**Background**

We make pneumatic actuators and sell them through automation dealers. Their customers build clamping, lifting and transfer stations where depth is short. They need a compact double-acting air cylinder, 80 mm bore by 50 mm stroke, in two versions: one for bolting flat to a plate, and one that locates itself in a bored plate. Dealers must be able to supply either as a direct replacement on existing machines.

We have machining, assembly and test shops. Our regular suppliers cover foundry work, forging, extrusion, sheet metal, plastics and rubber moulding, heat treatment, plating, seals and fasteners.

**Goals**

- Move a working load of 2,100 N in either direction at 6 bar, at up to 700 mm/s.
- Carry 10 kg hung across the rod's end at full extension.
- Let the user set how gently the load stops at each end, with a hand key and under pressure. The adjuster must not come out.
- Work the user's magnetic position switches on any side. They need T-slots with a 5.2 mm mouth, 6.4 mm wide inside and 4.6 mm deep, and enter from either end.
- Build 5,000 of each version a year.

**Constraints**

- Filtered air, 1.5 to 10 bar; -20 to 80 °C.
- Stroke 50 mm, +2/0, under pressure.
- Retracted length, rod included: at most 130 mm for the flat version and 185 mm for the locating one.
- Units stand side by side at 100 mm centres, so ports and adjusters share one side.
- At most 2.5 kg each.
- Mounting at both ends: four M10 threads on an 82 mm square.
- Rear centring recess, 12 mm (ISO 21287).
- Locating version: 45 d11 front register (ISO 15552) and M16 x 1.5 external rod thread.
- Flat version: M10 internal rod thread.
- Ports G1/8 (ISO 228).

## Design

**What the air and the load ask**

An 80 mm bore has 5,027 mm² of area. That gives 3,016 N at 6 bar and 5,027 N at 10 bar. A 20 mm rod takes 314 mm² from the return side, which leaves 2,827 N at 6 bar. The 2,100 N load therefore leaves about a quarter of the weaker stroke for friction and back pressure.

The harder case is 10 kg, or 98 N, across the rod's end at full extension. The piston is then closest to the rod's guide and the overhang is longest.

**Finding room in the corners**

The 82 mm hole square puts each M10 thread 41 mm from the axis both ways. At 100 mm centres the body can reach only 50 mm. Hollow corner screws, with the mounting thread inside them, would join caps and barrel with four pieces. They need about 16 mm outside diameter, and that leaves 1 mm to the edge.

So the mounting threads go into the caps, and eight M5 screws per cap stand between the corners. At 10 bar the cap sees 1 MPa x 5,728 mm² out to its O-ring gland. That is 716 N a screw, or 50 MPa on 14.2 mm².

A round tube with tie rods could also hold pressure, but every switch would then need a bracket. An extruded barrel 97 mm square has the slots in it, two on each side. Its thinnest full wall, behind a slot's corner, is about 7.4 mm, so the hoop stress is 1 x 80 / (2 x 7.4) = 5.4 MPa. The section is set by slots and screws, and pressure hardly matters. In 6063-T6 the barrel weighs about 0.67 kg. In steel it would weigh nearly 2 kg and break the mass limit.

**Stopping the load without adding length**

Rubber stops alone cannot be adjusted. With 10 kg at 0.7 m/s we estimate a blow of some 20 kN on them. We therefore trap air. A tubular spigot, 40 mm across, stands on each face of the piston and enters a floating seal in the cap. Over the last 7 mm or so the trapped air leaves only through a 2 mm bleed hole and past a needle.

The trapped air acts on 3,770 mm². To balance the 6 bar push it needs 8 bar. Taking up 2.45 J (½ x 10 x 0.7²) over 7 mm adds about 1 bar.

If the rod's guide and this cushion stood in line, the front cap would grow by about 16 mm and the flat version would reach 130 mm, with nothing in hand. Instead the guide sits in a hub 29 mm across that nests inside the spigot's 31 mm bore. The body comes to 17 + 70 + 17 = 104 mm.

An NBR ring in each cap, standing 1.8 mm proud, makes the final stop. The barrel's 70 mm is the sum: 50 stroke, 16.4 piston, 2 x 1.8 rubber.

**Guiding a short rod**

On the flat version the load hangs 73.2 mm from the bush's middle, and the piston's band is 13.8 mm behind it. At first the play lets the bush's two ends take most of this. Once they have bedded in and the band bears, the band carries 98 x 73.2 / 13.8 = 520 N and the bush 618 N. That is 2.1 MPa on a 20 x 15 mm PTFE-lined bush and 1.3 MPa on the 4.9 mm acetal band.

On the locating version the load hangs 111 mm in front of the face. One bush in the same place would carry 980 N. The centring boss is therefore 19 mm high. With the hub behind it, it has room for two bushes end to end, which brings the load down to about 535 N over 30 mm.

Both rods are C45, ground and hard-chromed to 20 f7. A 16 mm rod would leave no shoulder behind an M16 thread. One diameter also lets both versions share bush and seal.

**A piston that opens for its magnet**

A one-piece piston cannot take a closed magnet ring inside it. Two identical halves, turned from 6061-T6, enclose the ring between them and carry the band over it. An M12 nut at 35 N m holds them against the rod's shoulder. It pulls about 35 / (0.2 x 0.012) = 14.6 kN, well above the 4.7 kN return pull at 10 bar. The thread relief, 9.4 mm at its root, sees 210 MPa from that preload. Tightening torsion raises this to some 280 MPa, near the 305 MPa yield of normalised C45, so the steel's condition and the fatigue must be settled before release.

**Castings that carry the air**

Some 20,000 caps a year, full of annular pockets, suit die casting in A380. Milled from plate, every one of those pockets would need its own cut. The outside has 1.2° of draft and the cores 3°. Extra pockets thin the heavy places. Bores, seal grooves, threads and the register are machined.

Port and needle stand 16 mm apart on one side of each cap. A rib carries their passages across the rubber ring's pocket. The rear cap is handed so that its port lines up with the front one. Open notches, 6.6 mm wide, let switches slide in through the caps.

The needle is brass. A steel ring screwed in above its collar stops it after three turns.

**Bought parts and connections**

We buy the seals, O-rings, bushes, magnet rings, screws, nuts and washers, and for lifting the shock absorbers, check valves and their elbows. The lip seals and the magnet are in our own sizes, so their makers must confirm them. The user supplies the control valve, hoses, switches, switch cables, the absorbers' brackets and the guides for a lifted load; the cylinder has no wiring.

**Assembly and service**

1. Press in the bushes and fold in the rod seal. Fit cushion seals, rubber rings, O-rings, needles and their locked rings.
2. Stack the piston on the rod and lock the nut.
3. Grease the bore and slide the piston in. The 81.4 mm mouth leads in lips that measure 80.7 mm free.
4. Pass the front cap over the rod with a sleeve, close the rear, square both caps and drive the screws crosswise.
5. Test for leaks, breakaway, stroke and cushioning, then label. The locating version gets its lock nut last.

For service, prop the load and vent both chambers first, since a check valve keeps its air in when the supply is off. Off the machine, and with any lock nut removed, either cap then comes off with a T25 key. The screws form their own threads in the barrel and should go back into the same ones.

**Check against the brief**

- **2,100 N at 6 bar:** met on static force, with 3,016 N out and 2,827 N back. At 700 mm/s it isn't shown: friction and port losses, to be worked out, may take 727 N of the return; beyond that the 5.8 mm passages must grow.
- **700 mm/s:** to be tested. The 5.8 mm passage then sees air at 0.7 x 5,027 / 26.4 = 133 m/s.
- **10 kg across the rod:** pressures as above; wear of bush and band to be tested. Play in the bush lets the rod's end move about 0.3 mm each way on the flat version and 0.23 mm on the other.
- **Adjustable stop, captive adjuster:** adjustment and capture met (8.3 mm collar under a 7.5 mm ring bore); cushioning of 10 kg at 0.7 m/s to be tested. With the needle too far open that load could strike with up to some 20 kN, more than the piston nut's 14.6 kN preload, so the user must set it. A wrong setting must not break the joint, and that is missed so far: the bleed hole has to be small enough to keep the blow below that preload even with the needle fully open. Its size is to be found by test at 10 bar, and light loads may then settle more slowly. If the 2,100 N is a weight, it is 214 kg and brings ½ x 214 x 0.7² = 52 J at full speed. For that the soft stop is missed: such a load must be slowed or stopped outside the cylinder. For lifting we therefore offer two adjustable shock absorbers, one for each end of the travel, with 25 mm stroke and rated for at least 250 J a stop. At 10 bar, with the load going down, push and weight add (5,027 + 2,100) x 0.025 = 178 J to the 52 J, or 230 J in all. That puts 9.2 kN on average on an absorber's bracket, which should be built for 15 kN. The absorbers stand outside the row, as 100 mm centres leave only 3 mm between cylinders, and are set to stop the load just as the piston touches its rubber, which keeps the full 50 mm. The load must run in guides of its own: 70 mm off the rod's axis, 9.2 kN would bend the rod with 644 N m, or 820 MPa. The absorbers are to be tested with 214 kg.
- **Switches:** slots and entry met. We estimate 4 mT in the slots, to be tested.
- **Stroke:** 50.0 mm between untouched rubber rings, about 51.4 mm at 10 bar by estimate; to be tested. First the tolerances of barrel, piston, rings and the caps' pockets must be set to keep at least 50 mm at 1.5 bar and at most 52 mm at 10 bar.
- **Length:** met, 114 and 165 mm against 130 and 185.
- **100 mm centres, ports and adjusters on one side:** met, 97 mm wide.
- **Mass:** met by estimate, at roughly 2 kg each against 2.5; the locating version is the heavier and is to be weighed.
- **Mounting, registers, rod threads, ports:** met, with M10 on an 82 mm square, a 12 mm recess and a 44.84 mm register (45 d11 is 44.76 to 44.92). The rim round each mounting hole is narrow, so screws are limited to 15 N m, and there is no seat for through bolts. Direct replacement isn't shown: dealers must say whether existing machines need such bolts or more torque, which would change the caps.
- **1.5 to 10 bar, -20 to 80 °C:** the barrel carries 10 bar, at 5.4 MPa against a yield of some 170 MPa. At that supply the cushion air needs 10 x 5,027 / 3,770 = 13 bar to balance the push, and about 14 bar with the moving 10 kg. With a 2,100 N weight going down it needs 10 x (5,027 + 2,100) / 3,770 = 19 bar. That puts up to 1,360 N on each cap screw, and a 20 kN blow 2,500 N; preload and hold in the barrel have to be worked out for both. Still to be tested are the caps' strength at 19 bar, breakaway at 1.5 bar and sealing at both temperatures.
- **5,000 of each a year:** the chosen processes suit it; our shops' hours for 10,000 cylinders are still to be worked out.

With its air vented, the cylinder holds no load. For lifting we pack a G1/8 pilot-operated check valve with a hand vent, rated like its elbow for 16 bar. It goes on the port that bears the load, so that a burst hose doesn't drop it.  While a hanging 2,100 N weight is lowered at 10 bar, the air that bears it can reach 10 x (5,027 + 2,100) / 4,713 = 15 bar. Should the valve shut on a moving load, the pressure climbs further; that peak must be worked out against the 16 bar. The port's axis is 7.5 mm from the mounting face, and a valve wider than 15 mm would foul the machine's plate. The valve therefore sits on a metal elbow, screwed into the port and turned toward the barrel. It throttles the air, so 700 mm/s is to be tested with it fitted.

The model that follows still has the untested 2 mm bleed hole, which holds up the release of both versions, as does the open question of the rods' steel and fatigue. Absorbers and valve are accessories and aren't drawn; release for lifting also waits for their tests.

design.py (build123d, millimetres) builds the pieces and their assembly, and ends with product, the parts list, where each made piece names the folder of its shop programs. Its other words: bodies: what moves as one, the first standing still; joins: how the copies of a body hold; joints: a tree, each at 0 in the pose drawn; holds_by: the pair that keeps a setting, or hand, or load; flexible: thin and springy; stops: copies that meet at the end of a range; order: each copy with the way it comes from, and how far; show: about six seconds of the product at work; stands: false if it is held, hung or bolted down; mounted: what a wall, door or bench holds; comes_out: pulls right out; yearly: how many are made in a year; spec: the ratings, loads, sizes and flows of such a product; turn: leaves its place by turning; drives: what moves each axis; tools: tool points with their payload; tolerances: datums, sizes and fits that matter, by piece.

FILE: design.py
"""Compact double-acting pneumatic cylinders, 80 bore x 50 stroke, with adjustable air cushions.

Unit A has a flat nose and a female rod, unit B a centring boss and a male rod.
Every piece is built with the bore along z; on barrel and caps +y is the side of the ports.
"""

from math import pi, radians, sin, tan

from build123d import *


# Main sizes
BORE, STROKE = 80, 50
CAP, BARREL = 17, 70
BODY = BARREL + 2 * CAP
HALF = 48.5  # half the barrel's width
CORNER_R = 7.5
MOUNT = 41  # half the UNITOP hole square
MOUNT_D, MOUNT_PITCH = 10, 1.5  # for screws from the machine's side, at 15 N m; the caps have no seats for through bolts
MOUNT_RELIEF = 10.5  # room in the barrel for the tips of long mounting screws

# Barrel section
SLOT_AT, SLOT_MOUTH, SLOT_DEPTH = 21, 5.2, 4.6  # T-slots for the position switches
SLOT_WIDTH, SLOT_LIP = 6.4, 1
VEE_AT, VEE_DEPTH = 33.7, 3
LINE_AT, LINE_DEPTH = 7, 0.3
SCREW_AT = (28.7, 42.2)
SCREW_D, SCREW_PITCH, SCREW_HEAD_D, SCREW_HEAD_H = 5, 0.8, 8.5, 4
SCREW_LENGTH, SCREW_MOUTH = 25, 5.5
SCREW_PORT = 4.6  # H13: the pilot for a long DIN 7500 M5 thread in aluminium
BORE_LEAD = (0.7, 1.2)  # lead-in for the piston seals

# Outside of the caps
CAP_HALF, CAP_DRAFT = 48.3, 1.2
NOTCH_WIDTH = SLOT_WIDTH + 0.2  # a switch slides through the cap into its slot
FIELD_DEPTH, FIELD_R = 0.5, 0.4
FIELD_EDGE = [(19.5, 52, 0), (19.5, 36.6, 4), (22.3, 32.5, 4), (22.3, 28.3, 3), (18.5, 24.5, 1)]
DISC_D = 47
SCREW_POCKET_R, SCREW_SEAT, POCKET_DRAFT = 6.3, 5.5, 5
RECESS_AT, RECESS_R, RECESS_DEPTH, MOUNT_MOUTH = 39, 6.3, 2.5, 10.6
BOSS_D = 45 - 0.16  # ISO 15552 centring diameter, turned to the middle of d11
BOSS_H, BOSS_PILOT, BOSS_NOSE_D, BOSS_R, BOSS_COLLAR = 19, 5, 42.6, 2.5, 0.2
CENTRING_D, CENTRING_DEPTH = 12, 2.6  # ISO 21287 rear centring recess

# Inside of the caps: spigot, O-ring's gland, gallery of the cushion and the buffer's pocket
SPIGOT_D, SPIGOT_BORE, SPIGOT_H, SPIGOT_EDGE = 79.94, 77.2, 2.2, 0.2
GLAND_IN, GLAND_OUT, GLAND_DEPTH = 80.2, 85.4, 1.55
GALLERY_CORE, GALLERY_MOUTH, GALLERY_FLOOR, HUB_D = 39.8, 44, 4.5, 29
GALLERY_D, GALLERY_END = 41, 5.5  # bored close round the cushion spigot, so that the seal's whole heel is backed
REAR_PAD_D, REAR_PAD_H = 18, 5.5
CUSHION_GROOVE_D, CUSHION_GROOVE = 48.4, (12.3, 15.8)
POCKET_IN, POCKET_OUT, POCKET_FLOOR = 56, 76.4, 5.5
BEAD_GROOVE_D, BEAD_GROOVE_AT, BEAD_GROOVE_W = 77.8, 13.9, 1.2
BRIDGE, BRIDGE_TOP = (-15, 12), 13.5
SCREW_HOLE = 5.4
CHAMFER = 0.4

# Cores that keep the die castings' walls even
CORE_DRAFT, CORE_R, SMALL_CORE_FLOOR = 3, 1, 7
BRIDGE_CORE = [(-4.4, 26, 1.8), (0.2, 26, 1.8), (0.2, 36.8, 1.8), (-4.4, 36.8, 1.8)]
PAD_CORE = [(-16.2, 46.9, 1.5), (-16.2, 40.9, 1.3), (0, 45.6, 43.7), (16.2, 40.9, 1.3), (16.2, 46.9, 1.5)]
PORT_CORE = [(12.6, 46.5, 1.5), (12.6, 42, 1.5), (16.3, 40.6, 1.3), (16.3, 46.5, 1.5)]
CORNER_CORE = [(25.3, 36.6, 1.5), (36.6, 25.3, 1.5), (37.4, 34, 2), (34, 37.4, 2)]
NOTCH_CORE_AT, TOP_CORE_AT, CORE_PIN_D = (21.6, 40.1), (-2, 45.3), 3.4
BOSS_CORE_FLOOR = -12

# The rod's seal and guide
NOSE_BORE, NOSE_LIP, NOSE_LEAD, ROD_GROOVE_D, ROD_GROOVE_W = 21.5, 1.2, 0.5, 26, 3.8
BUSH_D, BUSH_BORE, BUSH_LENGTH, BUSH_PRESS = 23, 20.03, 15, 0.05  # ISO 3547 in an H7 seat; 0.06 of play on the chromed rod
BUSH_AT = NOSE_LIP + ROD_GROOVE_W + 0.7  # from the nose; the flat cap holds one bush, the bossed cap two
HUB_TOP = BUSH_AT + BUSH_LENGTH

# Ports (G1/8, ISO 228) and cushion needles; heights count from the bore's axis
PORT_Z, PORT_AT, NEEDLE_AT = 7.5, 6, -10
PORT_D, PORT_PITCH, PORT_DRILL = 9.73, 0.907, 8.8
PORT_FACE_D, PORT_FACE = 15, 47.5  # the sealing face of ISO 1179-1
PORT_THREAD, PORT_DEPTH, PASSAGE_D = 8, 10.5, 5.8
RING_D, RING_FLOOR, RING_H, HEAD_D = 10, 43.9, 4, 7
RING_BORE, SOCKET, SOCKET_MOUTH, SOCKET_DEPTH = 7.5, 3, 4.6, 2.5
RING_PITCH, RING_DRILL, RING_THREAD_END = 0.5, 9.5, RING_FLOOR + 0.8  # the ring is screwed in, M10 x 0.5
RING_NOSE_D, RING_NOSE, RING_SLOT = 9.4, 1.2, (1.5, 0.6)  # its plain end, and the slot for its driver
# The needle's seat and thread
NEEDLE_BORE, NEEDLE_BORE_FLOOR = 8.5, 37.8  # the floor stops the collar 0.4 past the seat, and spares the cone
NEEDLE_D, NEEDLE_PITCH, NEEDLE_DRILL, NEEDLE_THREAD_END = 6, 0.5, 5.5, 28
NEEDLE_SEAT, THROAT_D, STEM_D, CONE_LENGTH, CONE_TIP = 22.5, 3, 4, 5, 2
NEEDLE_TURNS, NEEDLE_OPEN = 3, 1.5
BLEED_D, BLEED_AT = 2, 24
PASSAGE_END = 15.5  # the drills' points end in the gallery
DRILL_POINT = 140

# The needle, from the circle on which its cone seats
COLLAR_TOP = RING_FLOOR - NEEDLE_TURNS * NEEDLE_PITCH - NEEDLE_SEAT
COLLAR_D, COLLAR_H, NEEDLE_GROOVE_D, NEEDLE_GROOVE_W = 8.3, 4.2, 6.1, 2
NEEDLE_TOP, NEEDLE_THREAD_FROM, NEEDLE_RELIEF = COLLAR_TOP + RING_H + 0.5, 7, 1.5

# Piston, from its middle plane
PISTON_HALF, PISTON_D, FLANGE_D = 8.2, 79, 75.5
WEB, STUB_D, STUB_FIT, STUB_LENGTH, STUB_PITCH = 4.5, 12, 0.03, 23.5, 1.75
SLEEVE_D, SLEEVE_BORE, SLEEVE_H, SLEEVE_LEAD = 40, 31, 12.2, (0.6, 1.2)  # the cushion spigot
MAGNET_D, MAGNET_BORE, MAGNET_H = 70, 40, 4  # about 4 mT in the switches' slots
BAND_D, BAND_SEAT, BAND_W, BAND_GAP = 79.9, 76.8, 4.9, 4  # the gap stays open at 80 C
MAGNET_SEAT, MAGNET_POCKET, MAGNET_LEAD = MAGNET_BORE - 0.3, MAGNET_D + 0.4, 0.3
MAGNET_STEP, BAND_STEP = MAGNET_H / 2 + 0.05, BAND_W / 2 + 0.1
SEAL_SEAT, SEAL_GROOVE = 72, (3.6, 6.8)
RING_VEE = 2.05
WASHER_H, PISTON_NUT_H = 2.5, 10.8
BUFFER_PROUD, BUFFER_PLAY, BUFFER_SLOTS = 1.8, 0.1, 6  # NBR of 90 Shore A: it gives about 0.5 at 6 bar and 0.7 at 10 bar
BEAD_TOP = BEAD_GROOVE_AT + BEAD_GROOVE_W - 0.1
PISTON_AT = BODY - CAP - BUFFER_PROUD - PISTON_HALF  # retracted

# Rods
ROD_D, ROD_OUT = 19.94, 10  # 20 f7 with its chrome
FEMALE_TIP, MALE_TIP = (16, 13, 6), (19.5, 17, 8)  # diameter, width across the flats and their length
FEMALE_D, FEMALE_PITCH = 10, 1.5
FEMALE_DEPTH, FEMALE_DRILL, FEMALE_DRILL_DEPTH = 16, 8.5, 20
MALE_D, MALE_PITCH, MALE_LENGTH, MALE_RELIEF = 16, 1.5, 32, 2.5
LOCK_NUT_FLATS, LOCK_NUT_H, LOCK_NUT_AT = 24, 8, 11.5
SHOULDER_AT = PISTON_AT - WEB
FEMALE_ROD = SHOULDER_AT + ROD_OUT
MALE_ROD = SHOULDER_AT + BOSS_H + ROD_OUT
STUB_RELIEF_AT, STUB_RELIEF_R, STUB_ROOT, MALE_ROOT = 2 * WEB + 1, 1.5, 9.4, 13.8
CENTRE_D, CENTRE_ANGLE = 4, 60  # the long rod's centre hole, at the piston's end

LABEL, LABEL_AT = (31, 13, 0.1), 35

UNIT_B = (52, -199)
ROD_B_TURN = 75


def slope(degrees):
    return tan(radians(degrees))


def outline(corners, plane=Plane.XY):
    """A sketch through corners (u, v), or (u, v, radius) where they are rounded."""
    points, turns = [Vector(c[:2]) for c in corners], []
    for k, corner in enumerate(corners):
        here, radius = points[k], sum(corner[2:])
        back, ahead = (points[k - 1] - here).normalized(), (points[(k + 1) % len(points)] - here).normalized()
        half = radians(back.get_angle(ahead)) / 2
        bulge = (back + ahead).normalized() * radius * (1 / sin(half) - 1)
        turns.append([here + back * radius / tan(half), here + bulge, here + ahead * radius / tan(half)] if radius else [here])
    edges = [Edge.make_three_point_arc(*turn) for turn in turns if len(turn) == 3]
    edges += [Edge.make_line(turns[k - 1][-1], turn[0]) for k, turn in enumerate(turns)]
    face = Face(Wire(edges))
    return plane * (face if face.normal_at().Z > 0 else -face)


def half_section(corners):
    """The half section (radius, z) of a round piece."""
    return outline(corners, Plane.XZ)


def all_round(eighth, corner=()):
    """Mirrors and turns an eighth of an outline, from the middle of the top toward the right, into the whole."""
    quarter = [*eighth, *corner, *[(c[1], c[0], *c[2:]) for c in reversed(eighth)]]
    whole = []
    for _ in range(4):
        whole += quarter
        quarter = [(c[1], -c[0], *c[2:]) for c in quarter]
    return whole[::-1]


FLIP = Rot(0, 180, 0)
SCREWS = all_round([SCREW_AT])
MOUNTS = all_round([], [(MOUNT, MOUNT)])


def vee(half, rib_radius, lug_radius):
    """The groove between a screw's rib and the corner lug."""
    return [(VEE_AT - VEE_DEPTH, half, rib_radius), (VEE_AT, half - VEE_DEPTH, 1), (VEE_AT + VEE_DEPTH, half, lug_radius)]


def barrel_corners():
    mouth, wide, under = SLOT_MOUTH / 2, SLOT_WIDTH / 2, SLOT_LIP + (SLOT_WIDTH - SLOT_MOUTH) / 2
    flank = [(mouth, 0, 0.4), (mouth, SLOT_LIP, 0.4), (wide, under, 0.4), (wide, SLOT_DEPTH, 0.6)]
    slot = [(SLOT_AT - u, HALF - v, r) for u, v, r in flank] + [(SLOT_AT + u, HALF - v, r) for u, v, r in reversed(flank)]
    line = [(LINE_AT - LINE_DEPTH, HALF), (LINE_AT, HALF - LINE_DEPTH), (LINE_AT + LINE_DEPTH, HALF)]
    return all_round(line + slot + vee(HALF, 1, 3), [(HALF, HALF, CORNER_R)])


def make_barrel():
    r, (lead, long) = BORE / 2, BORE_LEAD
    with BuildPart() as barrel:
        extrude(outline(barrel_corners()), BARREL, dir=(0, 0, 1))
        with Locations(*MOUNTS):
            Hole(MOUNT_RELIEF / 2)
        with Locations(Pos(0, 0, BARREL), FLIP):
            with Locations(*SCREWS):
                CounterSinkHole(SCREW_PORT / 2, SCREW_MOUTH / 2, BARREL / 2 + 1, 90)
        bore = [(0, 0), (r + lead, 0), (r, long), (r, BARREL - long), (r + lead, BARREL), (0, BARREL)]
        revolve(half_section(bore), Axis.Z, mode=Mode.SUBTRACT)
    return barrel.part


def recess(radius):
    with BuildPart() as hollow:
        revolve(half_section([(0, 0), (radius, 0), (radius - RECESS_DEPTH * slope(POCKET_DRAFT), RECESS_DEPTH, 0.6), (0, RECESS_DEPTH)]), Axis.Z)
    return hollow.part


def cap_outside(boss=False, stock=0):
    """A cap as the fixed half of its die forms it: z = 0 is the mounting face, z = CAP the joint face."""
    left, right, floor = SLOT_AT - NOTCH_WIDTH / 2, SLOT_AT + NOTCH_WIDTH / 2, CAP_HALF - SLOT_DEPTH
    notch = [(left, CAP_HALF, 1), (left, floor, 0.8), (right, floor, 0.8), (right, CAP_HALF, 2)]
    corners = all_round(notch + vee(CAP_HALF, 4, 6), [(CAP_HALF, CAP_HALF, CAP_HALF - MOUNT)])
    with BuildPart() as screw_pockets:
        with BuildSketch():
            with GridLocations(2 * SCREW_AT[0], 0, 2, 1):
                with Locations((0, SCREW_AT[1] + SCREW_POCKET_R)):
                    SlotCenterToCenter(2 * SCREW_POCKET_R, 2 * SCREW_POCKET_R, rotation=90)
        extrude(amount=SCREW_SEAT, taper=POCKET_DRAFT)
        fillet(screw_pockets.edges().group_by(Axis.Z)[-1], 0.8)
    with BuildPart() as cap:
        extrude(outline(corners), CAP + stock)
        draft(cap.faces().sort_by(Axis.Z)[1:-1], Plane.XY.offset(CAP), -CAP_DRAFT)
        # The corner lands and the centre disc stand proud of a cross-shaped field
        extrude(outline(all_round(FIELD_EDGE)), FIELD_DEPTH, taper=20, mode=Mode.SUBTRACT)
        if boss:
            r, lead = BOSS_D / 2, 0.7 * stock
            collar = [(DISC_D / 2 + 1.5, FIELD_DEPTH + 1), (DISC_D / 2 + BOSS_COLLAR, BOSS_COLLAR)]
            pilot = [(r + stock, BOSS_COLLAR, 0.4), (r + lead, lead - BOSS_PILOT), (r - CHAMFER, -BOSS_PILOT - CHAMFER)]
            nose = [*collar, *pilot, (BOSS_NOSE_D / 2, -BOSS_H, BOSS_R), (0, -BOSS_H)]
        else:
            nose = [(DISC_D / 2 + FIELD_DEPTH + 1, FIELD_DEPTH + 1), (DISC_D / 2, 0), (0, 0)]
        revolve(half_section([(0, FIELD_DEPTH + 1), *nose]), Axis.Z)
        with PolarLocations(0, 4):
            add(screw_pockets.part, mode=Mode.SUBTRACT)
        # A recess round each mounting hole leaves a rim at the corner
        with Locations(*all_round([], [(RECESS_AT, RECESS_AT)])):
            add(recess(RECESS_R), mode=Mode.SUBTRACT)
        with Locations(*MOUNTS):
            add(recess(MOUNT_MOUTH / 2), mode=Mode.SUBTRACT)
        # The field blends into the four sides
        field = cap.edges().filter_by(GeomType.LINE).filter_by_position(Axis.Z, FIELD_DEPTH - 0.01, FIELD_DEPTH + 0.01)
        fillet(field.sort_by(SortBy.LENGTH)[-4:], FIELD_R)
    return cap.part


def bridge(left, right, top):
    """The rib that carries the port's and the needle's passages across the buffer's pocket."""
    low = POCKET_FLOOR - 1
    foot = (top - low) * slope(CORE_DRAFT)
    with BuildPart() as rib:
        extrude(outline([(left - foot, low), (right + foot, low), (right, top, CORE_R), (left, top, CORE_R)], Plane.XZ), BORE / 2, dir=(0, 1, 0))
    return rib.part


def small_core(corners, stock, hand=1):
    """A drafted pocket that thins a heavy place, from its outline on the joint face."""
    with BuildPart() as core:
        extrude(outline([(hand * u, v, r) for u, v, r in corners], Plane.XY.offset(SMALL_CORE_FLOOR)), CAP + stock - SMALL_CORE_FLOOR)
        draft(core.faces().sort_by(Axis.Z)[1:-1], Plane.XY.offset(CAP), -CORE_DRAFT)
        fillet(core.edges().group_by(Axis.Z)[0], 0.6)
    return core.part


def cap_cores(front, boss=False, stock=0):
    """The hollows that the moving half of the die forms and that stay as cast."""
    hand, top, lean = (1 if front else -1), HUB_TOP + stock, slope(CORE_DRAFT)
    with BuildPart() as pin:
        r, tip = CORE_PIN_D / 2, CORE_PIN_D / 2 - (CAP - SMALL_CORE_FLOOR) * lean
        revolve(half_section([(0, SMALL_CORE_FLOOR), (tip, SMALL_CORE_FLOOR, 0.6), (r + stock * lean, CAP + stock), (0, CAP + stock)]), Axis.Z)
    with BuildPart() as cores:
        # The buffer's pocket
        deep = (CAP - POCKET_FLOOR) * lean
        revolve(half_section([(POCKET_IN / 2, CAP), (POCKET_IN / 2 + deep, POCKET_FLOOR), (POCKET_OUT / 2 - deep, POCKET_FLOOR), (POCKET_OUT / 2, CAP)]), Axis.Z)
        add(bridge(*sorted(hand * u for u in BRIDGE), BRIDGE_TOP), mode=Mode.SUBTRACT)
        fillet(cores.edges().group_by(Axis.Z)[0], CORE_R)
        # The gallery that the cushion spigot enters, and the room inside the centring spigot
        low, seat = (BOSS_CORE_FLOOR if boss else GALLERY_FLOOR), CUSHION_GROOVE[0] + CHAMFER
        deep = (GALLERY_FLOOR - low) * lean
        if front:
            floor = [(HUB_D / 2 + deep, low, CORE_R)]
        else:
            floor = [(0, REAR_PAD_H), (REAR_PAD_D / 2, REAR_PAD_H, CORE_R), (REAR_PAD_D / 2 + 2, GALLERY_FLOOR, CORE_R)]
        hub = HUB_D / 2 - (top - GALLERY_FLOOR) * lean if front else 0
        wall = [(GALLERY_CORE / 2 - deep, low, CORE_R), (GALLERY_CORE / 2 + (seat - GALLERY_FLOOR) * lean, seat, 0.6),
                (GALLERY_MOUTH / 2 - (CAP - seat) * lean, seat, 0.6), (GALLERY_MOUTH / 2, CAP, 0.6)]
        revolve(half_section([(hub, top), *floor, *wall, (SPIGOT_BORE / 2, CAP, 0.4), (SPIGOT_BORE / 2 + (top - CAP) * 2 * lean, top)]), Axis.Z)
        # Pockets thin the bridge, and the rim outside the O-ring
        add([small_core(corners, stock, hand) for corners in (BRIDGE_CORE, PORT_CORE)])
        with PolarLocations(0, 4):
            add(small_core(CORNER_CORE, stock))
        with PolarLocations(0, 3, 90, 270):
            add(small_core(PAD_CORE, stock))
        with Locations(*all_round([NOTCH_CORE_AT]), (hand * TOP_CORE_AT[0], TOP_CORE_AT[1])):
            add(pin.part)
        # Holes for the cap screws
        length = CAP + stock - SCREW_SEAT
        with Locations(*[(x, y, SCREW_SEAT + length / 2) for x, y in SCREWS]):
            Cone(SCREW_HOLE / 2, SCREW_HOLE / 2 + length * lean, length)
    return cores.part


def drilled(d, depth, way=-1):
    """The corners of a drilled hole's end in a half section: full diameter to depth, then the point."""
    return [(d / 2, depth), (0, depth + way * d / 2 / slope(DRILL_POINT / 2))]


def port_hole():
    r, top, floor = PORT_D / 2, HALF, PORT_FACE - PORT_DEPTH
    cone = floor - (PORT_DRILL - PASSAGE_D) / 2 / slope(DRILL_POINT / 2)
    with BuildPart() as hole:
        revolve(half_section([
            (0, top), (PORT_FACE_D / 2, top), (PORT_FACE_D / 2, PORT_FACE), (r + 0.2, PORT_FACE), (r, PORT_FACE - 0.2), (r, PORT_FACE - PORT_THREAD),
            (PORT_DRILL / 2, PORT_FACE - PORT_THREAD), (PORT_DRILL / 2, floor), (PASSAGE_D / 2, cone),
            (PASSAGE_D / 2, PASSAGE_END), (0, PASSAGE_END)]), Axis.Z)
    return hole.part


def needle_hole():
    room = NEEDLE_SEAT + (NEEDLE_DRILL - THROAT_D) / 2 / slope(DRILL_POINT / 2)
    with BuildPart() as hole:
        revolve(half_section([
            (0, HALF), (RING_D / 2, HALF), (RING_D / 2, RING_THREAD_END), (RING_DRILL / 2, RING_THREAD_END), (RING_DRILL / 2, RING_FLOOR),
            (NEEDLE_BORE / 2 + 0.3, RING_FLOOR), (NEEDLE_BORE / 2, RING_FLOOR - 0.5),
            (NEEDLE_BORE / 2, NEEDLE_BORE_FLOOR), (NEEDLE_D / 2, NEEDLE_BORE_FLOOR), (NEEDLE_D / 2, NEEDLE_THREAD_END),
            (NEEDLE_DRILL / 2, NEEDLE_THREAD_END), (NEEDLE_DRILL / 2, room), (THROAT_D / 2, NEEDLE_SEAT),
            (THROAT_D / 2, PASSAGE_END - 1), (0, PASSAGE_END - 1)]), Axis.Z)
    return hole.part


def on_top(x, height=0):
    """A place on the ports' side of a cap, with its z pointing out of the cap."""
    return Location((x, height, PORT_Z), (-90, 0, 0))


def rod_way(boss):
    """The half section of a front cap's bore: lead-in, lip and groove of the rod seal, stop and seat of the bushes."""
    nose = -BOSS_H if boss else 0
    r, seat, groove, stop = NOSE_BORE / 2, BUSH_D / 2, nose + NOSE_LIP, nose + BUSH_AT
    return [(0, nose), (r + NOSE_LEAD, nose), (r, nose + NOSE_LEAD),
            (r, groove), (ROD_GROOVE_D / 2, groove), (ROD_GROOVE_D / 2, groove + ROD_GROOVE_W), (r, groove + ROD_GROOVE_W),
            (r, stop), (seat, stop), (seat, HUB_TOP - CHAMFER), (seat + CHAMFER, HUB_TOP), (0, HUB_TOP)]


def cap(front, boss=False):
    """A finished cap. The rear one is handed, so that its port and needle lie in line with the front one's."""
    hand, top = (1 if front else -1), CAP + SPIGOT_H
    with BuildPart() as part:
        add(cap_outside(boss))
        revolve(half_section([(0, CAP), (SPIGOT_D / 2, CAP), (SPIGOT_D / 2, top - SPIGOT_EDGE), (SPIGOT_D / 2 - SPIGOT_EDGE, top),
                              (HUB_D / 2, top), (HUB_D / 2, HUB_TOP), (0, HUB_TOP)]), Axis.Z)
        add(cap_cores(front, boss), mode=Mode.SUBTRACT)
        # The gallery's bore
        with BuildSketch(Plane.XY.offset(GALLERY_END)):
            Circle(GALLERY_D / 2)
            Circle(GALLERY_CORE / 2 - CORE_R, mode=Mode.SUBTRACT)
        extrude(amount=CAP - GALLERY_END, mode=Mode.SUBTRACT)
        # Grooves of the cushion seal and the O-ring
        with BuildSketch(Plane.XY.offset(CUSHION_GROOVE[0])):
            Circle(CUSHION_GROOVE_D / 2)
            Circle(SLEEVE_D / 2, mode=Mode.SUBTRACT)
        extrude(amount=CUSHION_GROOVE[1] - CUSHION_GROOVE[0], mode=Mode.SUBTRACT)
        with BuildSketch(Plane.XY.offset(CAP)):
            Circle(GLAND_OUT / 2)
            Circle(GLAND_IN / 2, mode=Mode.SUBTRACT)
        extrude(amount=-GLAND_DEPTH, mode=Mode.SUBTRACT)
        # Groove for the buffer's bead
        with BuildSketch(Plane.XY.offset(BEAD_GROOVE_AT)):
            Circle(BEAD_GROOVE_D / 2)
            Circle(POCKET_OUT / 2 - 1, mode=Mode.SUBTRACT)
        extrude(amount=BEAD_GROOVE_W, mode=Mode.SUBTRACT)
        if front:
            revolve(half_section(rod_way(boss)), Axis.Z, mode=Mode.SUBTRACT)
        else:
            with BuildSketch():
                Circle(CENTRING_D / 2)
            extrude(amount=CENTRING_DEPTH, mode=Mode.SUBTRACT)
        # Mounting threads, port, needle's seat, and the bleed hole from the chamber to that seat
        with Locations(*MOUNTS):
            Hole(MOUNT_D / 2)
        with Locations(on_top(hand * PORT_AT)):
            add(port_hole(), mode=Mode.SUBTRACT)
        with Locations(on_top(hand * NEEDLE_AT)):
            add(needle_hole(), mode=Mode.SUBTRACT)
        with BuildSketch(Plane.XY.offset(PORT_Z)):
            with Locations((hand * NEEDLE_AT, BLEED_AT)):
                Circle(BLEED_D / 2)
        extrude(amount=CAP - PORT_Z, mode=Mode.SUBTRACT)
    return part.part


def make_flat_front_cap():
    return cap(front=True)


def make_bossed_front_cap():
    return cap(front=True, boss=True)


def make_rear_cap():
    return cap(front=False)


def stub_profile():
    """The rod's inner end, from the piston's shoulder at z = 0: seat and M12 thread."""
    seat, r = (STUB_D - STUB_FIT) / 2, STUB_D / 2
    return [(ROD_D / 2, -CHAMFER), (ROD_D / 2 - CHAMFER, 0), (seat, 0), (seat, STUB_RELIEF_AT), (r, STUB_RELIEF_AT),
            (r, STUB_LENGTH - 1), (r - 1, STUB_LENGTH), (0, STUB_LENGTH)]


def stub_relief():
    """The thread's relief is fully round, since every stroke loads it."""
    with BuildPart() as groove:
        with Locations((0, 0, STUB_RELIEF_AT)):
            Torus(STUB_ROOT / 2 + STUB_RELIEF_R, STUB_RELIEF_R)
    return groove.part


def tip_profile(end, tip):
    """The rod's outer end, turned under size so that a spanner's burrs spare the seal; a cone leads the seal on."""
    r, length = tip[0] / 2, tip[2] + 0.4
    return [(r - 0.6, end), (r, end + 0.6), (r, end + length), (ROD_D / 2, end + length + max(1, 1.2 * (ROD_D / 2 - r)))]


def flats(end, tip):
    with BuildSketch(Plane.XY.offset(end)) as sketch:
        with GridLocations(tip[1] + 4, 0, 2, 1):
            Rectangle(4, ROD_D)
    return sketch.sketch


def make_female_rod():
    end, r = -FEMALE_ROD, FEMALE_D / 2
    thread = [*drilled(FEMALE_DRILL, end + FEMALE_DRILL_DEPTH, 1)[::-1], (FEMALE_DRILL / 2, end + FEMALE_DEPTH), (r, end + FEMALE_DEPTH), (r, end + 0.3), (r + 0.3, end)]
    with BuildPart() as rod:
        revolve(half_section(thread + tip_profile(end, FEMALE_TIP) + stub_profile()), Axis.Z)
        add(stub_relief(), mode=Mode.SUBTRACT)
        extrude(flats(end, FEMALE_TIP), FEMALE_TIP[2], mode=Mode.SUBTRACT)
    return rod.part


def make_male_rod():
    end, r = -MALE_ROD, MALE_D / 2
    tip, root = end - MALE_LENGTH, MALE_ROOT / 2
    thread = [(0, tip), (r - 1.2, tip), (r, tip + 1.2), (r, end - MALE_RELIEF), (root, end - MALE_RELIEF), (root, end)]
    with BuildPart() as rod:
        revolve(half_section(thread + tip_profile(end, MALE_TIP) + stub_profile()), Axis.Z)
        add(stub_relief(), mode=Mode.SUBTRACT)
        extrude(flats(end, MALE_TIP), MALE_TIP[2], mode=Mode.SUBTRACT)
        with Locations(Pos(0, 0, STUB_LENGTH) * FLIP):
            Cone(CENTRE_D / 2, 0, CENTRE_D / 2 / slope(CENTRE_ANGLE / 2), align=(Align.CENTER, Align.CENTER, Align.MIN), mode=Mode.SUBTRACT)
    return rod.part


def make_piston_half():
    r, tip = STUB_D / 2, PISTON_HALF + SLEEVE_H
    near, far = SEAL_GROOVE
    inner, outer = MAGNET_SEAT / 2, MAGNET_POCKET / 2
    with BuildPart() as half:
        revolve(half_section([
            (r, RING_VEE), (r + RING_VEE, 0),  # half the O-ring's groove
            (inner - MAGNET_LEAD, 0), (inner, MAGNET_LEAD), (inner, MAGNET_STEP), (outer, MAGNET_STEP), (outer, MAGNET_LEAD), (outer + MAGNET_LEAD, 0),
            (BAND_SEAT / 2, 0), (BAND_SEAT / 2, BAND_STEP), (PISTON_D / 2, BAND_STEP),  # the two rims meet over the magnet, and carry the band's whole width
            (PISTON_D / 2, near), (SEAL_SEAT / 2, near), (SEAL_SEAT / 2, far), (FLANGE_D / 2, far),
            (FLANGE_D / 2, PISTON_HALF - CHAMFER), (FLANGE_D / 2 - CHAMFER, PISTON_HALF),
            (SLEEVE_D / 2, PISTON_HALF, 0.4), (SLEEVE_D / 2, tip - SLEEVE_LEAD[1]), (SLEEVE_D / 2 - SLEEVE_LEAD[0], tip),  # cushion spigot and its lead-in
            (SLEEVE_BORE / 2 + CHAMFER, tip), (SLEEVE_BORE / 2, tip - CHAMFER), (SLEEVE_BORE / 2, WEB, 0.4),
            (r + CHAMFER, WEB), (r, WEB - CHAMFER)]), Axis.Z)
    return half.part


def make_guide_band():
    """A split ring that springs onto its seat, so that only its wall, held to 0.03, sets the play in the bore."""
    with BuildPart() as band:
        with BuildSketch():
            Circle(BAND_D / 2)
            Circle(BAND_SEAT / 2, mode=Mode.SUBTRACT)
            with Locations((0, BORE / 2)):
                Rectangle(BAND_GAP, 10, mode=Mode.SUBTRACT)
        extrude(amount=BAND_W / 2, both=True)
    return band.part


def make_buffer():
    """The stop ring, held by a bead in the wall of the cap's pocket. It fills the pocket, which stiffens it and keeps the cushion's dead room small."""
    inner, outer, top = POCKET_IN / 2 + BUFFER_PLAY, POCKET_OUT / 2 - BUFFER_PLAY, CAP + BUFFER_PROUD
    deep, neck = ((CAP - z) * slope(CORE_DRAFT) for z in (POCKET_FLOOR, BEAD_TOP))
    bead = [(outer - (CAP - BEAD_GROOVE_AT) * slope(CORE_DRAFT), BEAD_GROOVE_AT), (BEAD_GROOVE_D / 2 - BUFFER_PLAY, BEAD_TOP - 0.4), (BEAD_GROOVE_D / 2 - BUFFER_PLAY, BEAD_TOP)]
    with BuildPart() as ring:
        revolve(half_section([
            (inner + deep, POCKET_FLOOR, 1.2), (outer - deep, POCKET_FLOOR, 1.2), *bead, (outer - neck, BEAD_TOP),
            (outer - 1.7, top, 0.5), (inner + 1.3, top, 0.5), (inner + neck, BEAD_TOP)]), Axis.Z)
        add(bridge(BRIDGE[0] - 0.2, 0.2 - BRIDGE[0], BRIDGE_TOP + 0.2), mode=Mode.SUBTRACT)
        # Slots let the air cross the ring while the piston lies on it
        with BuildSketch(Plane.XY.offset(CAP - 0.5)):
            with PolarLocations((inner + outer) / 2, BUFFER_SLOTS, 90):
                Rectangle(outer - inner + 3, 5)
        extrude(amount=BUFFER_PROUD + 0.5, mode=Mode.SUBTRACT)
    return ring.part


def make_needle():
    under, groove = COLLAR_TOP - COLLAR_H, COLLAR_TOP - (COLLAR_H - NEEDLE_GROOVE_W) / 2
    r, collar, root = NEEDLE_D / 2, COLLAR_D / 2, NEEDLE_D / 2 - 0.4
    with BuildPart() as needle:
        revolve(half_section([
            (0, -CONE_LENGTH / 2), (CONE_TIP / 2, -CONE_LENGTH / 2), (STEM_D / 2, CONE_LENGTH / 2), (STEM_D / 2, NEEDLE_THREAD_FROM),
            (root, NEEDLE_THREAD_FROM), (r, NEEDLE_THREAD_FROM + 0.4), (r, under - NEEDLE_RELIEF), (root, under - NEEDLE_RELIEF), (root, under),
            (collar, under), (collar, groove - NEEDLE_GROOVE_W), (NEEDLE_GROOVE_D / 2, groove - NEEDLE_GROOVE_W), (NEEDLE_GROOVE_D / 2, groove),
            (collar, groove), (collar, COLLAR_TOP), (HEAD_D / 2, COLLAR_TOP), (HEAD_D / 2, NEEDLE_TOP - 0.3), (HEAD_D / 2 - 0.3, NEEDLE_TOP),
            (SOCKET_MOUTH / 2, NEEDLE_TOP), (SOCKET / 2, NEEDLE_TOP - (SOCKET_MOUTH - SOCKET) / 2), *drilled(SOCKET, NEEDLE_TOP - SOCKET_DEPTH - 0.5)]), Axis.Z)
        with BuildSketch(Plane.XY.offset(NEEDLE_TOP)):
            RegularPolygon(SOCKET / 2 + 0.02, 6, major_radius=False)
        extrude(amount=-SOCKET_DEPTH, mode=Mode.SUBTRACT)
    return needle.part


def make_needle_ring():
    """Screwed into the cap with locking compound, it stops the needle from being screwed right out."""
    r, bore, nose = RING_D / 2, RING_BORE / 2, RING_NOSE_D / 2
    with BuildPart() as ring:
        revolve(half_section([(bore, 0), (nose, 0), (nose, RING_NOSE), (r, RING_NOSE + r - nose), (r, RING_H), (bore, RING_H)]), Axis.Z)
        with BuildSketch(Plane.XY.offset(RING_H)):
            Rectangle(RING_D + 2, RING_SLOT[0])
        extrude(amount=-RING_SLOT[1], mode=Mode.SUBTRACT)
    return ring.part


def make_label():
    with BuildPart() as label:
        with BuildSketch():
            RectangleRounded(*LABEL[:2], 1)
        extrude(amount=LABEL[2])
    return label.part


# Bought pieces. Seals are drawn at their free size, into the faces that they press on
# The lip seals and the magnet come from their makers in these sizes, which are not taken from a catalogue

def make_rod_seal():
    """20 x 26 x 3.6, with a wiping lip that reaches through the nose; z = 0 is its back."""
    with BuildPart() as seal:
        revolve(half_section([(9.75, -1.2), (10.6, -1.2), (10.7, 0), (12.9, 0), (13.2, 3.2), (12.9, 3.6), (12.3, 3.6), (11.5, 1.8),
                              (10.6, 3.6), (10, 3.6), (9.7, 3.2), (10.2, 1), (10.2, -0.2)]), Axis.Z)
    return seal.part


def make_piston_seal():
    """80 x 72 x 3, its lips toward +z; the running lip is the shorter."""
    with BuildPart() as seal:
        revolve(half_section([(36, 0), (39.6, 0), (39.8, 1), (40.35, 2.2), (40, 2.6), (39.3, 2.6), (38, 1.3), (36.9, 3), (36, 3), (35.8, 2.6)]), Axis.Z)
    return seal.part


def make_cushion_seal():
    """40 x 48 x 3. Pressure in the chamber seats it on its face at z = 0; supply air lifts it and passes its notches."""
    with BuildPart() as seal:
        revolve(half_section([(19.6, 2.1), (20.6, 0), (24, 0), (24, 3), (22, 3), (21.7, 1.4), (20.3, 2.7)]), Axis.Z)
        with BuildSketch(Plane.XY.offset(2.2)):
            with PolarLocations(23, 8):
                Rectangle(3, 4)
        extrude(amount=1, mode=Mode.SUBTRACT)
    return seal.part


def make_rod_bush():
    """Wrapped bush, ISO 3547: the outside at its free size, the bore as pressed in."""
    r, bore = (BUSH_D + BUSH_PRESS) / 2, BUSH_BORE / 2
    with BuildPart() as bush:
        revolve(half_section([(bore + 0.2, 0), (r - 0.25, 0), (r, 0.6), (r, BUSH_LENGTH - 0.6), (r - 0.25, BUSH_LENGTH),
                              (bore + 0.2, BUSH_LENGTH), (bore, BUSH_LENGTH - 0.2), (bore, 0.2)]), Axis.Z)
    return bush.part


def o_ring(bore, cord):
    with BuildPart() as ring:
        Torus((bore + cord) / 2, cord / 2)
    return ring.part


def flat_ring(d, bore, height):
    with BuildPart() as ring:
        with BuildSketch():
            Circle(d / 2)
            Circle(bore / 2, mode=Mode.SUBTRACT)
        extrude(amount=height)
    return ring.part


def nut(d, across, height):
    r, corner = across / 2, across * 0.58
    drop = (corner - r) * slope(30)
    with BuildPart() as part:
        with BuildSketch():
            RegularPolygon(r, 6, major_radius=False)
        extrude(amount=height)
        revolve(half_section([(d / 2, 0), (r - 0.2, 0), (corner, drop), (corner, height - drop), (r - 0.2, height), (d / 2, height)]), Axis.Z, mode=Mode.INTERSECT)
    return part.part


def make_cap_screw():
    """Thread-forming cheese head screw, DIN 7500 OE, with a T25 hexalobular recess (ISO 10664)."""
    r, head = SCREW_D / 2, SCREW_HEAD_D / 2
    with BuildPart() as screw:
        revolve(half_section([(0, -SCREW_LENGTH), (r - 0.4, -SCREW_LENGTH), (r, 2 - SCREW_LENGTH), (r, 0), (head, 0),
                              (head, SCREW_HEAD_H, 1.2), (0, SCREW_HEAD_H)]), Axis.Z)
        with BuildSketch(Plane.XY.offset(SCREW_HEAD_H)):
            Circle(2.25)
            with PolarLocations(2.5, 6):
                Circle(0.88, mode=Mode.SUBTRACT)
        extrude(amount=-2, mode=Mode.SUBTRACT)
    return screw.part

# Places: a unit's frame has z along the bore, from the front mounting face backward
UNITS = [Location(Plane((x, y, HALF), x_dir=(0, 1, 0), z_dir=(1, 0, 0))) for x, y in ((0, 0), UNIT_B)]
A, B = UNITS
CAPS = [(unit * end, hand) for unit in UNITS for end, hand in ((Location(), 1), (Pos(0, 0, BODY) * FLIP, -1))]  # A front, A rear, B front, B rear
PISTONS = [unit * Pos(0, 0, PISTON_AT) for unit in UNITS]
HALVES = [piston * side for piston in PISTONS for side in (FLIP, Location())]
NEEDLES = [place * on_top(hand * NEEDLE_AT, NEEDLE_SEAT + NEEDLE_OPEN * NEEDLE_PITCH) for place, hand in CAPS]

if __name__ == "__main__":
    barrel, rear_cap, screw, half, band = make_barrel(), make_rear_cap(), make_cap_screw(), make_piston_half(), make_guide_band()
    bush, buffer, needle, needle_ring, label = make_rod_bush(), make_buffer(), make_needle(), make_needle_ring(), make_label()
    rod_seal, piston_seal, cushion_seal = make_rod_seal(), make_piston_seal(), make_cushion_seal()
    cap_o_ring, piston_o_ring, needle_o_ring = o_ring(82, 2), o_ring(12, 2), o_ring(6, 1.5)
    magnet, washer = flat_ring(MAGNET_D, MAGNET_BORE, MAGNET_H), flat_ring(24, 13, WASHER_H)
    piston_nut, lock_nut = nut(STUB_D, 18, PISTON_NUT_H), nut(MALE_D, LOCK_NUT_FLATS, LOCK_NUT_H)
    assembly = Compound(children=[
        *[unit * Pos(0, 0, CAP) * barrel for unit in UNITS],  # Barrel
        A * make_flat_front_cap(),  # Flat front cap-1
        B * make_bossed_front_cap(),  # Bossed front cap-1
        *[place * rear_cap for place, _ in CAPS[1::2]],  # Rear cap
        *[place * Pos(x, y, SCREW_SEAT) * FLIP * screw for place, _ in CAPS for x, y in SCREWS],  # Cap screw
        *[place * Pos(0, 0, CAP - GLAND_DEPTH / 2) * cap_o_ring for place, _ in CAPS],  # Cap O-ring
        *[place * buffer for place, _ in CAPS],  # Buffer
        *[place * Pos(0, 0, CUSHION_GROOVE[0]) * cushion_seal for place, _ in CAPS],  # Cushion seal
        *[place * needle for place in NEEDLES],  # Needle
        *[place * Pos(0, 0, COLLAR_TOP - COLLAR_H / 2) * needle_o_ring for place in NEEDLES],  # Needle O-ring
        *[place * on_top(hand * NEEDLE_AT, RING_FLOOR) * needle_ring for place, hand in CAPS],  # Needle ring
        *[unit * Pos(0, 0, BUSH_AT + z) * bush for unit, z in ((A, 0), (B, -BOSS_H), (B, BUSH_LENGTH - BOSS_H))],  # Rod bush
        *[place * Pos(0, 0, NOSE_LIP) * rod_seal for place in (A, B * Pos(0, 0, -BOSS_H))],  # Rod seal
        A * Pos(0, 0, SHOULDER_AT) * make_female_rod(),  # Female rod-1
        B * Pos(0, 0, SHOULDER_AT) * Rot(0, 0, ROD_B_TURN) * make_male_rod(),  # Male rod-1
        *[place * half for place in HALVES],  # Piston half
        *[place * Pos(0, 0, SEAL_GROOVE[0]) * piston_seal for place in HALVES],  # Piston seal
        *[place * piston_o_ring for place in PISTONS],  # Piston O-ring
        *[place * Pos(0, 0, -MAGNET_H / 2) * magnet for place in PISTONS],  # Magnet ring
        *[place * band for place in PISTONS],  # Guide band
        *[place * Pos(0, 0, WEB) * washer for place in PISTONS],  # Piston washer
        *[place * Pos(0, 0, WEB + WASHER_H) * piston_nut for place in PISTONS],  # Piston nut
        B * Pos(0, 0, SHOULDER_AT - MALE_ROD - LOCK_NUT_AT) * FLIP * lock_nut,  # Lock nut-1
        *[unit * Location((0, HALF, LABEL_AT), (-90, 0, 90)) * label for unit in UNITS],  # Label
    ])

OUT, BACK, UP = [-1, 0, 0], [1, 0, 0], [0, 0, 1]
CAP_NAMES = ["Flat front cap-1", "Rear cap-1", "Bossed front cap-1", "Rear cap-2"]
ROD_NAMES, BUSH_NAMES = ["Female rod-1", "Male rod-1"], [["Rod bush-1"], ["Rod bush-2", "Rod bush-3"]]
PUSH = round(0.6 * pi * BORE**2 / 4)  # newtons at 6 bar
MOST_PUSH = round(1.0 * pi * BORE**2 / 4)  # and at 10 bar


def spot(place, x=0, y=0, z=0):
    return [round(v, 3) for v in (place * Pos(x, y, z)).position]


def thread(male, d, pitch, start, end):
    return {"male": male, "d": d, "pitch": pitch, "from": list(start), "to": list(end)}


def cap_threads(hand):
    port, seat = on_top(hand * PORT_AT), on_top(hand * NEEDLE_AT)
    return [thread(False, PORT_D, PORT_PITCH, spot(port, z=PORT_FACE), spot(port, z=PORT_FACE - PORT_THREAD)),
            thread(False, RING_D, RING_PITCH, spot(seat, z=RING_FLOOR + RING_H), spot(seat, z=RING_THREAD_END)),
            thread(False, NEEDLE_D, NEEDLE_PITCH, spot(seat, z=NEEDLE_BORE_FLOOR), spot(seat, z=NEEDLE_THREAD_END)),
            *[thread(False, MOUNT_D, MOUNT_PITCH, (x, y, RECESS_DEPTH), (x, y, CAP)) for x, y in MOUNTS]]


def put(copies, way, travel):
    return {"put": copies if isinstance(copies, list) else [copies], "from": way, "travel": travel}


def cap_group(n):
    """Cap n (1 to 4), built up on the bench."""
    front, unit = n % 2, (n + 1) // 2
    inside = BACK if front else OUT
    guide = [*[put(bush, inside, 30) for bush in BUSH_NAMES[unit - 1]], put(f"Rod seal-{unit}", OUT, 10)] if front else []
    return [{"group": f"needle {n}", "steps": [{"put": [f"Needle-{n}"]}, put(f"Needle O-ring-{n}", UP, 12)]},
            {"group": f"cap {n}", "steps": [
                {"put": [CAP_NAMES[n - 1]]}, *guide, put(f"Cushion seal-{n}", inside, 15), put(f"Buffer-{n}", inside, 20),
                put(f"Cap O-ring-{n}", inside, 10), put(f"@needle {n}", UP, 35), put(f"Needle ring-{n}", UP, 10)]}]


def unit_order(u):
    """A folding tool sets the rod and cushion seals in their grooves, and a sleeve takes the rod's flats through its seal; neither is listed"""
    front, rear = 2 * u - 1, 2 * u
    return [*cap_group(front), *cap_group(rear),
            *[{"group": f"half {n}", "steps": [{"put": [f"Piston half-{n}"]}, put(f"Piston seal-{n}", way, 25)]} for n, way in ((front, OUT), (rear, BACK))],
            {"group": f"piston {u}", "steps": [
                {"put": [ROD_NAMES[u - 1]]}, put(f"@half {front}", BACK, 50), put(f"Piston O-ring-{u}", BACK, 30), put(f"Magnet ring-{u}", BACK, 30),
                put(f"Guide band-{u}", BACK, 30), put(f"@half {rear}", BACK, 30), put(f"Piston washer-{u}", BACK, 25), put(f"Piston nut-{u}", BACK, 25)]},
            put(f"Barrel-{u}", UP, 100), put(f"@piston {u}", BACK, 160), put(f"@cap {front}", OUT, 90), put(f"@cap {rear}", BACK, 25),
            put([f"Cap screw-{8 * front - k}" for k in range(8)], OUT, 35), put([f"Cap screw-{8 * rear - k}" for k in range(8)], BACK, 35),
            put(f"Label-{u}", UP, 10)]


def moving(u):
    return [ROD_NAMES[u - 1], *[f"{name}-{n}" for name in ("Piston half", "Piston seal") for n in (2 * u - 1, 2 * u)],
            *[f"{name}-{u}" for name in ("Piston O-ring", "Magnet ring", "Guide band", "Piston washer", "Piston nut")]]


STUB_THREAD = thread(True, STUB_D, STUB_PITCH, (0, 0, STUB_RELIEF_AT + STUB_RELIEF_R), (0, 0, STUB_LENGTH))
CAST = {"material": "aluminium A380", "finish": "#83868b aluminium"}
ROD = {"material": "steel C45", "finish": "chrome"}
UNIT_NAMES = ((1, "A"), (2, "B"))

product = {
    "name": "Compact pneumatic cylinders 80 x 50, flat-nosed and bossed",
    "yearly": 5000,
    "pieces": {
        "Barrel": {"folder": "barrel", "material": "aluminium 6063-T6", "finish": "#c8c7c1 anodised aluminium"},
        "Flat front cap": {"folder": "flat_front_cap", **CAST, "threads": cap_threads(1)},
        "Bossed front cap": {"folder": "bossed_front_cap", **CAST, "threads": cap_threads(1)},
        "Rear cap": {"folder": "rear_cap", **CAST, "threads": cap_threads(-1)},
        "Female rod": {"folder": "female_rod", **ROD, "threads": [
            STUB_THREAD, thread(False, FEMALE_D, FEMALE_PITCH, (0, 0, -FEMALE_ROD), (0, 0, FEMALE_DEPTH - FEMALE_ROD))]},
        "Male rod": {"folder": "male_rod", **ROD, "threads": [
            STUB_THREAD, thread(True, MALE_D, MALE_PITCH, (0, 0, -MALE_ROD - MALE_LENGTH), (0, 0, -MALE_ROD - MALE_RELIEF))]},
        "Piston half": {"folder": "piston_half", "material": "aluminium 6061-T6", "finish": "aluminium 6061-T6"},
        "Guide band": {"folder": "guide_band", "material": "acetal (POM)", "finish": "white plastic", "flexible": True},
        "Buffer": {"folder": "buffer", "material": "rubber NBR", "finish": "black rubber"},  # 90 Shore A
        "Needle": {"folder": "needle", "material": "brass C360", "finish": "nickel", "threads": [
            thread(True, NEEDLE_D, NEEDLE_PITCH, (0, 0, NEEDLE_THREAD_FROM), (0, 0, COLLAR_TOP - COLLAR_H - NEEDLE_RELIEF))]},
        "Needle ring": {"folder": "needle_ring", "material": "free-cutting steel 11SMnPb30", "finish": "blackened steel", "threads": [
            thread(True, RING_D, RING_PITCH, (0, 0, RING_NOSE), (0, 0, RING_H))]},
        "Label": {"folder": "label", "material": "PET", "finish": "white plastic"},
        "Cap screw": {"bought": "thread-forming cheese head screw DIN 7500 OE M5x25, hexalobular T25", "material": "steel", "finish": "zinc steel", "grams": 4.9,
                      "threads": [thread(True, SCREW_D, -SCREW_PITCH, (0, 0, 0), (0, 0, -SCREW_LENGTH))]},
        "Rod bush": {"bought": "wrapped plain bush ISO 3547 20 x 23 x 15, steel lined with bronze and PTFE", "material": "steel", "finish": "zinc steel", "grams": 11},
        "Piston nut": {"bought": "ISO4032 M12"},  # 35 N m, with locking compound
        "Piston washer": {"bought": "ISO7089 M12"},
        "Lock nut": {"bought": "ISO4035 M16x1.5"},  # with this fine pitch it is sold as ISO 8675
        "Cap O-ring": {"bought": "ORING 82x2", "material": "rubber NBR"},  # the outer wall of its gland grips it
        "Piston O-ring": {"bought": "ORING 12x2", "material": "rubber NBR"},
        "Needle O-ring": {"bought": "ORING 6x1.5", "material": "rubber NBR"},
        "Rod seal": {"bought": "pneumatic rod seal with wiper 20 x 26 x 4.8, polyurethane", "material": "TPU", "finish": "dark grey rubber", "grams": 0.9},
        "Piston seal": {"bought": "pneumatic piston lip seal 80 x 72 x 3, NBR", "material": "rubber NBR", "finish": "black rubber", "grams": 3},
        "Cushion seal": {"bought": "floating cushion seal 40 x 48 x 3, NBR", "material": "rubber NBR", "finish": "black rubber", "grams": 1.9},
        "Magnet ring": {"bought": "bonded ferrite magnet ring 70 x 40 x 4, magnetised axially", "material": "ferrite", "finish": "dark brown plastic", "grams": 38},
    },
    "tolerances": {"Barrel": {"datums": [[0, HALF - SLOT_DEPTH, 0], [0, BORE / 2, BARREL / 2], [0, HALF, BARREL / 2]],
                              "features": [{"at": [x, y, BARREL / 4], "size": "H13"} for x, y in SCREWS]}},
    "bodies": {
        "frame": ["Barrel-1", "Barrel-2", *CAP_NAMES],
        "rod A": moving(1),
        "rod B": moving(2),
        "lock nut": ["Lock nut-1"],
        **{f"needle {n}": [f"Needle-{n}", f"Needle O-ring-{n}"] for n in range(1, 5)},
    },
    "joins": [
        *[[f"Buffer-{n}", CAP_NAMES[n - 1], "snap"] for n in range(1, 5)],
        *[[bush, CAP_NAMES[2 * u - 2], "press"] for u in (1, 2) for bush in BUSH_NAMES[u - 1]],
        # High-strength anaerobic compound locks these threads
        *[[f"Piston nut-{u}", ROD_NAMES[u - 1], "glue"] for u in (1, 2)],
        *[[f"Needle ring-{n}", CAP_NAMES[n - 1], "glue"] for n in range(1, 5)],
        *[[f"Label-{u}", f"Barrel-{u}", "glue"] for u in (1, 2)],
    ],
    "joints": [
        # The rods spin without end
        *[{"name": f"stroke {name}", "type": "turn-slide", "on": "frame", "moves": f"rod {name}", "at": spot(PISTONS[u - 1]), "axis": OUT,
           "range": {"slide": [0, STROKE], "turn": [-180, 180]}} for u, name in UNIT_NAMES],
        {"name": "lock nut", "type": "screw", "on": "rod B", "moves": "lock nut", "at": spot(B, z=SHOULDER_AT - MALE_ROD - LOCK_NUT_AT), "axis": OUT, "pitch": MALE_PITCH,
         "range": [-360 * LOCK_NUT_AT / MALE_PITCH, 360 * (MALE_LENGTH - LOCK_NUT_AT) / MALE_PITCH], "comes_out": True},
        *[{"name": f"cushion {n}", "type": "screw", "on": "frame", "moves": f"needle {n}", "at": spot(NEEDLES[n - 1]), "axis": UP, "pitch": NEEDLE_PITCH,
           "range": [-360 * NEEDLE_OPEN, 360 * (NEEDLE_TURNS - NEEDLE_OPEN)], "holds_by": [f"Needle O-ring-{n}", CAP_NAMES[n - 1]]} for n in range(1, 5)],
    ],
    "stops": [
        # The stroke counts from buffer to buffer; at 10 bar each gives about 0.7 of its 1.8
        *[{"joint": f"stroke {name}.slide", "at": at, "between": [f"Piston half-{n}", f"Buffer-{n}"]} for u, name in UNIT_NAMES for at, n in ((0, 2 * u), (STROKE, 2 * u - 1))],
        *[{"joint": f"cushion {n}", "at": 360 * turns, "between": [f"Needle-{n}", other]}
          for n in range(1, 5) for turns, other in ((-NEEDLE_OPEN, CAP_NAMES[n - 1]), (NEEDLE_TURNS - NEEDLE_OPEN, f"Needle ring-{n}"))],
    ],
    # The only supply is air, 1.5 to 10 bar, from the user's 5/2 valve: the rear port extends the rod, the front port retracts it.
    # There are no cables or boards. The rod's spin in the round bore is free and undriven.
    # The ratings are the push at 6 and 10 bar before friction; the pull is 6% less
    "drives": [{"joint": f"stroke {name}.slide", "by": [f"Barrel-{u}", f"Piston half-{2 * u}"], "rated": PUSH, "peak": MOST_PUSH, "speed": 700, "brake": False}
               for u, name in UNIT_NAMES],
    # The payload is what may hang across the rod's end; along the rod it moves the 2100 N under "work"
    "tools": [{"on": "Female rod-1", "at": spot(A, z=-ROD_OUT), "payload_kg": 10},
              {"on": "Male rod-1", "at": spot(B, z=SHOULDER_AT - MALE_ROD - MALE_LENGTH), "payload_kg": 10}],
    "order": [*unit_order(1), *unit_order(2), put("Lock nut-1", OUT, 30)],
    "show": [
        {"move": {"stroke A.slide": STROKE}, "seconds": 0.8},
        {"move": {"stroke B.slide": STROKE}, "seconds": 0.8},
        {"move": {"stroke A.slide": 0}, "seconds": 0.8},
        {"move": {"stroke B.slide": 0}, "seconds": 0.8},
        {"move": {**{f"cushion {n}": -360 for n in range(1, 5)}, "stroke A.turn": 90, "lock nut": -720}, "seconds": 1},
        {"move": {"stroke A.slide": STROKE, "stroke B.slide": STROKE}, "seconds": 1},
        {"move": {"stroke A.slide": 0, "stroke B.slide": 0}, "seconds": 1},
    ],
    "spec": {
        "grams": 4200,
        "mates": [[name, size] for name in CAP_NAMES for size in ("G1/8", f"holes {2 * MOUNT}")] + [["Female rod-1", "M10"], ["Male rod-1", "M16x1.5"]],
        "loads": [{"in": f"Barrel-{u}", "bar": 10} for u in (1, 2)] + [{"joint": f"stroke {name}.slide", "newtons": MOST_PUSH} for _, name in UNIT_NAMES],
        "work": [{"drive": f"stroke {name}.slide", "by": "fluid", "out": f"stroke {name}.slide", "travel": STROKE, "newtons": 2100, "rated": PUSH} for _, name in UNIT_NAMES],
        "flows": [
            # From each port to its chamber
            *[{"of": "air", "bar": 10, "in": spot(place * on_top(hand * PORT_AT), z=PORT_FACE - 2), "out": spot(place, y=-26, z=CAP + 0.5),
               "open": {f"stroke {'AB'[n // 2]}.slide": STROKE / 2}, "bore": 5} for n, (place, hand) in enumerate(CAPS)],
            # At the end of the stroke, from the trapped air past the needle to the port
            *[{"of": "air", "bar": 10, "in": spot(place, hand * NEEDLE_AT, BLEED_AT, CAP - 1), "out": spot(place * on_top(hand * PORT_AT), z=PORT_FACE - 2),
               "open": {f"stroke {'AB'[n // 2]}.slide": STROKE * (hand > 0), f"cushion {n + 1}": 360 * (NEEDLE_TURNS - NEEDLE_OPEN)},
               "shut": {f"stroke {'AB'[n // 2]}.slide": STROKE * (hand > 0), f"cushion {n + 1}": -360 * NEEDLE_OPEN}} for n, (place, hand) in enumerate(CAPS)],
        ],
    },
    "stands": False,
    "mounted": ["Rear cap-1", "Rear cap-2"],
}
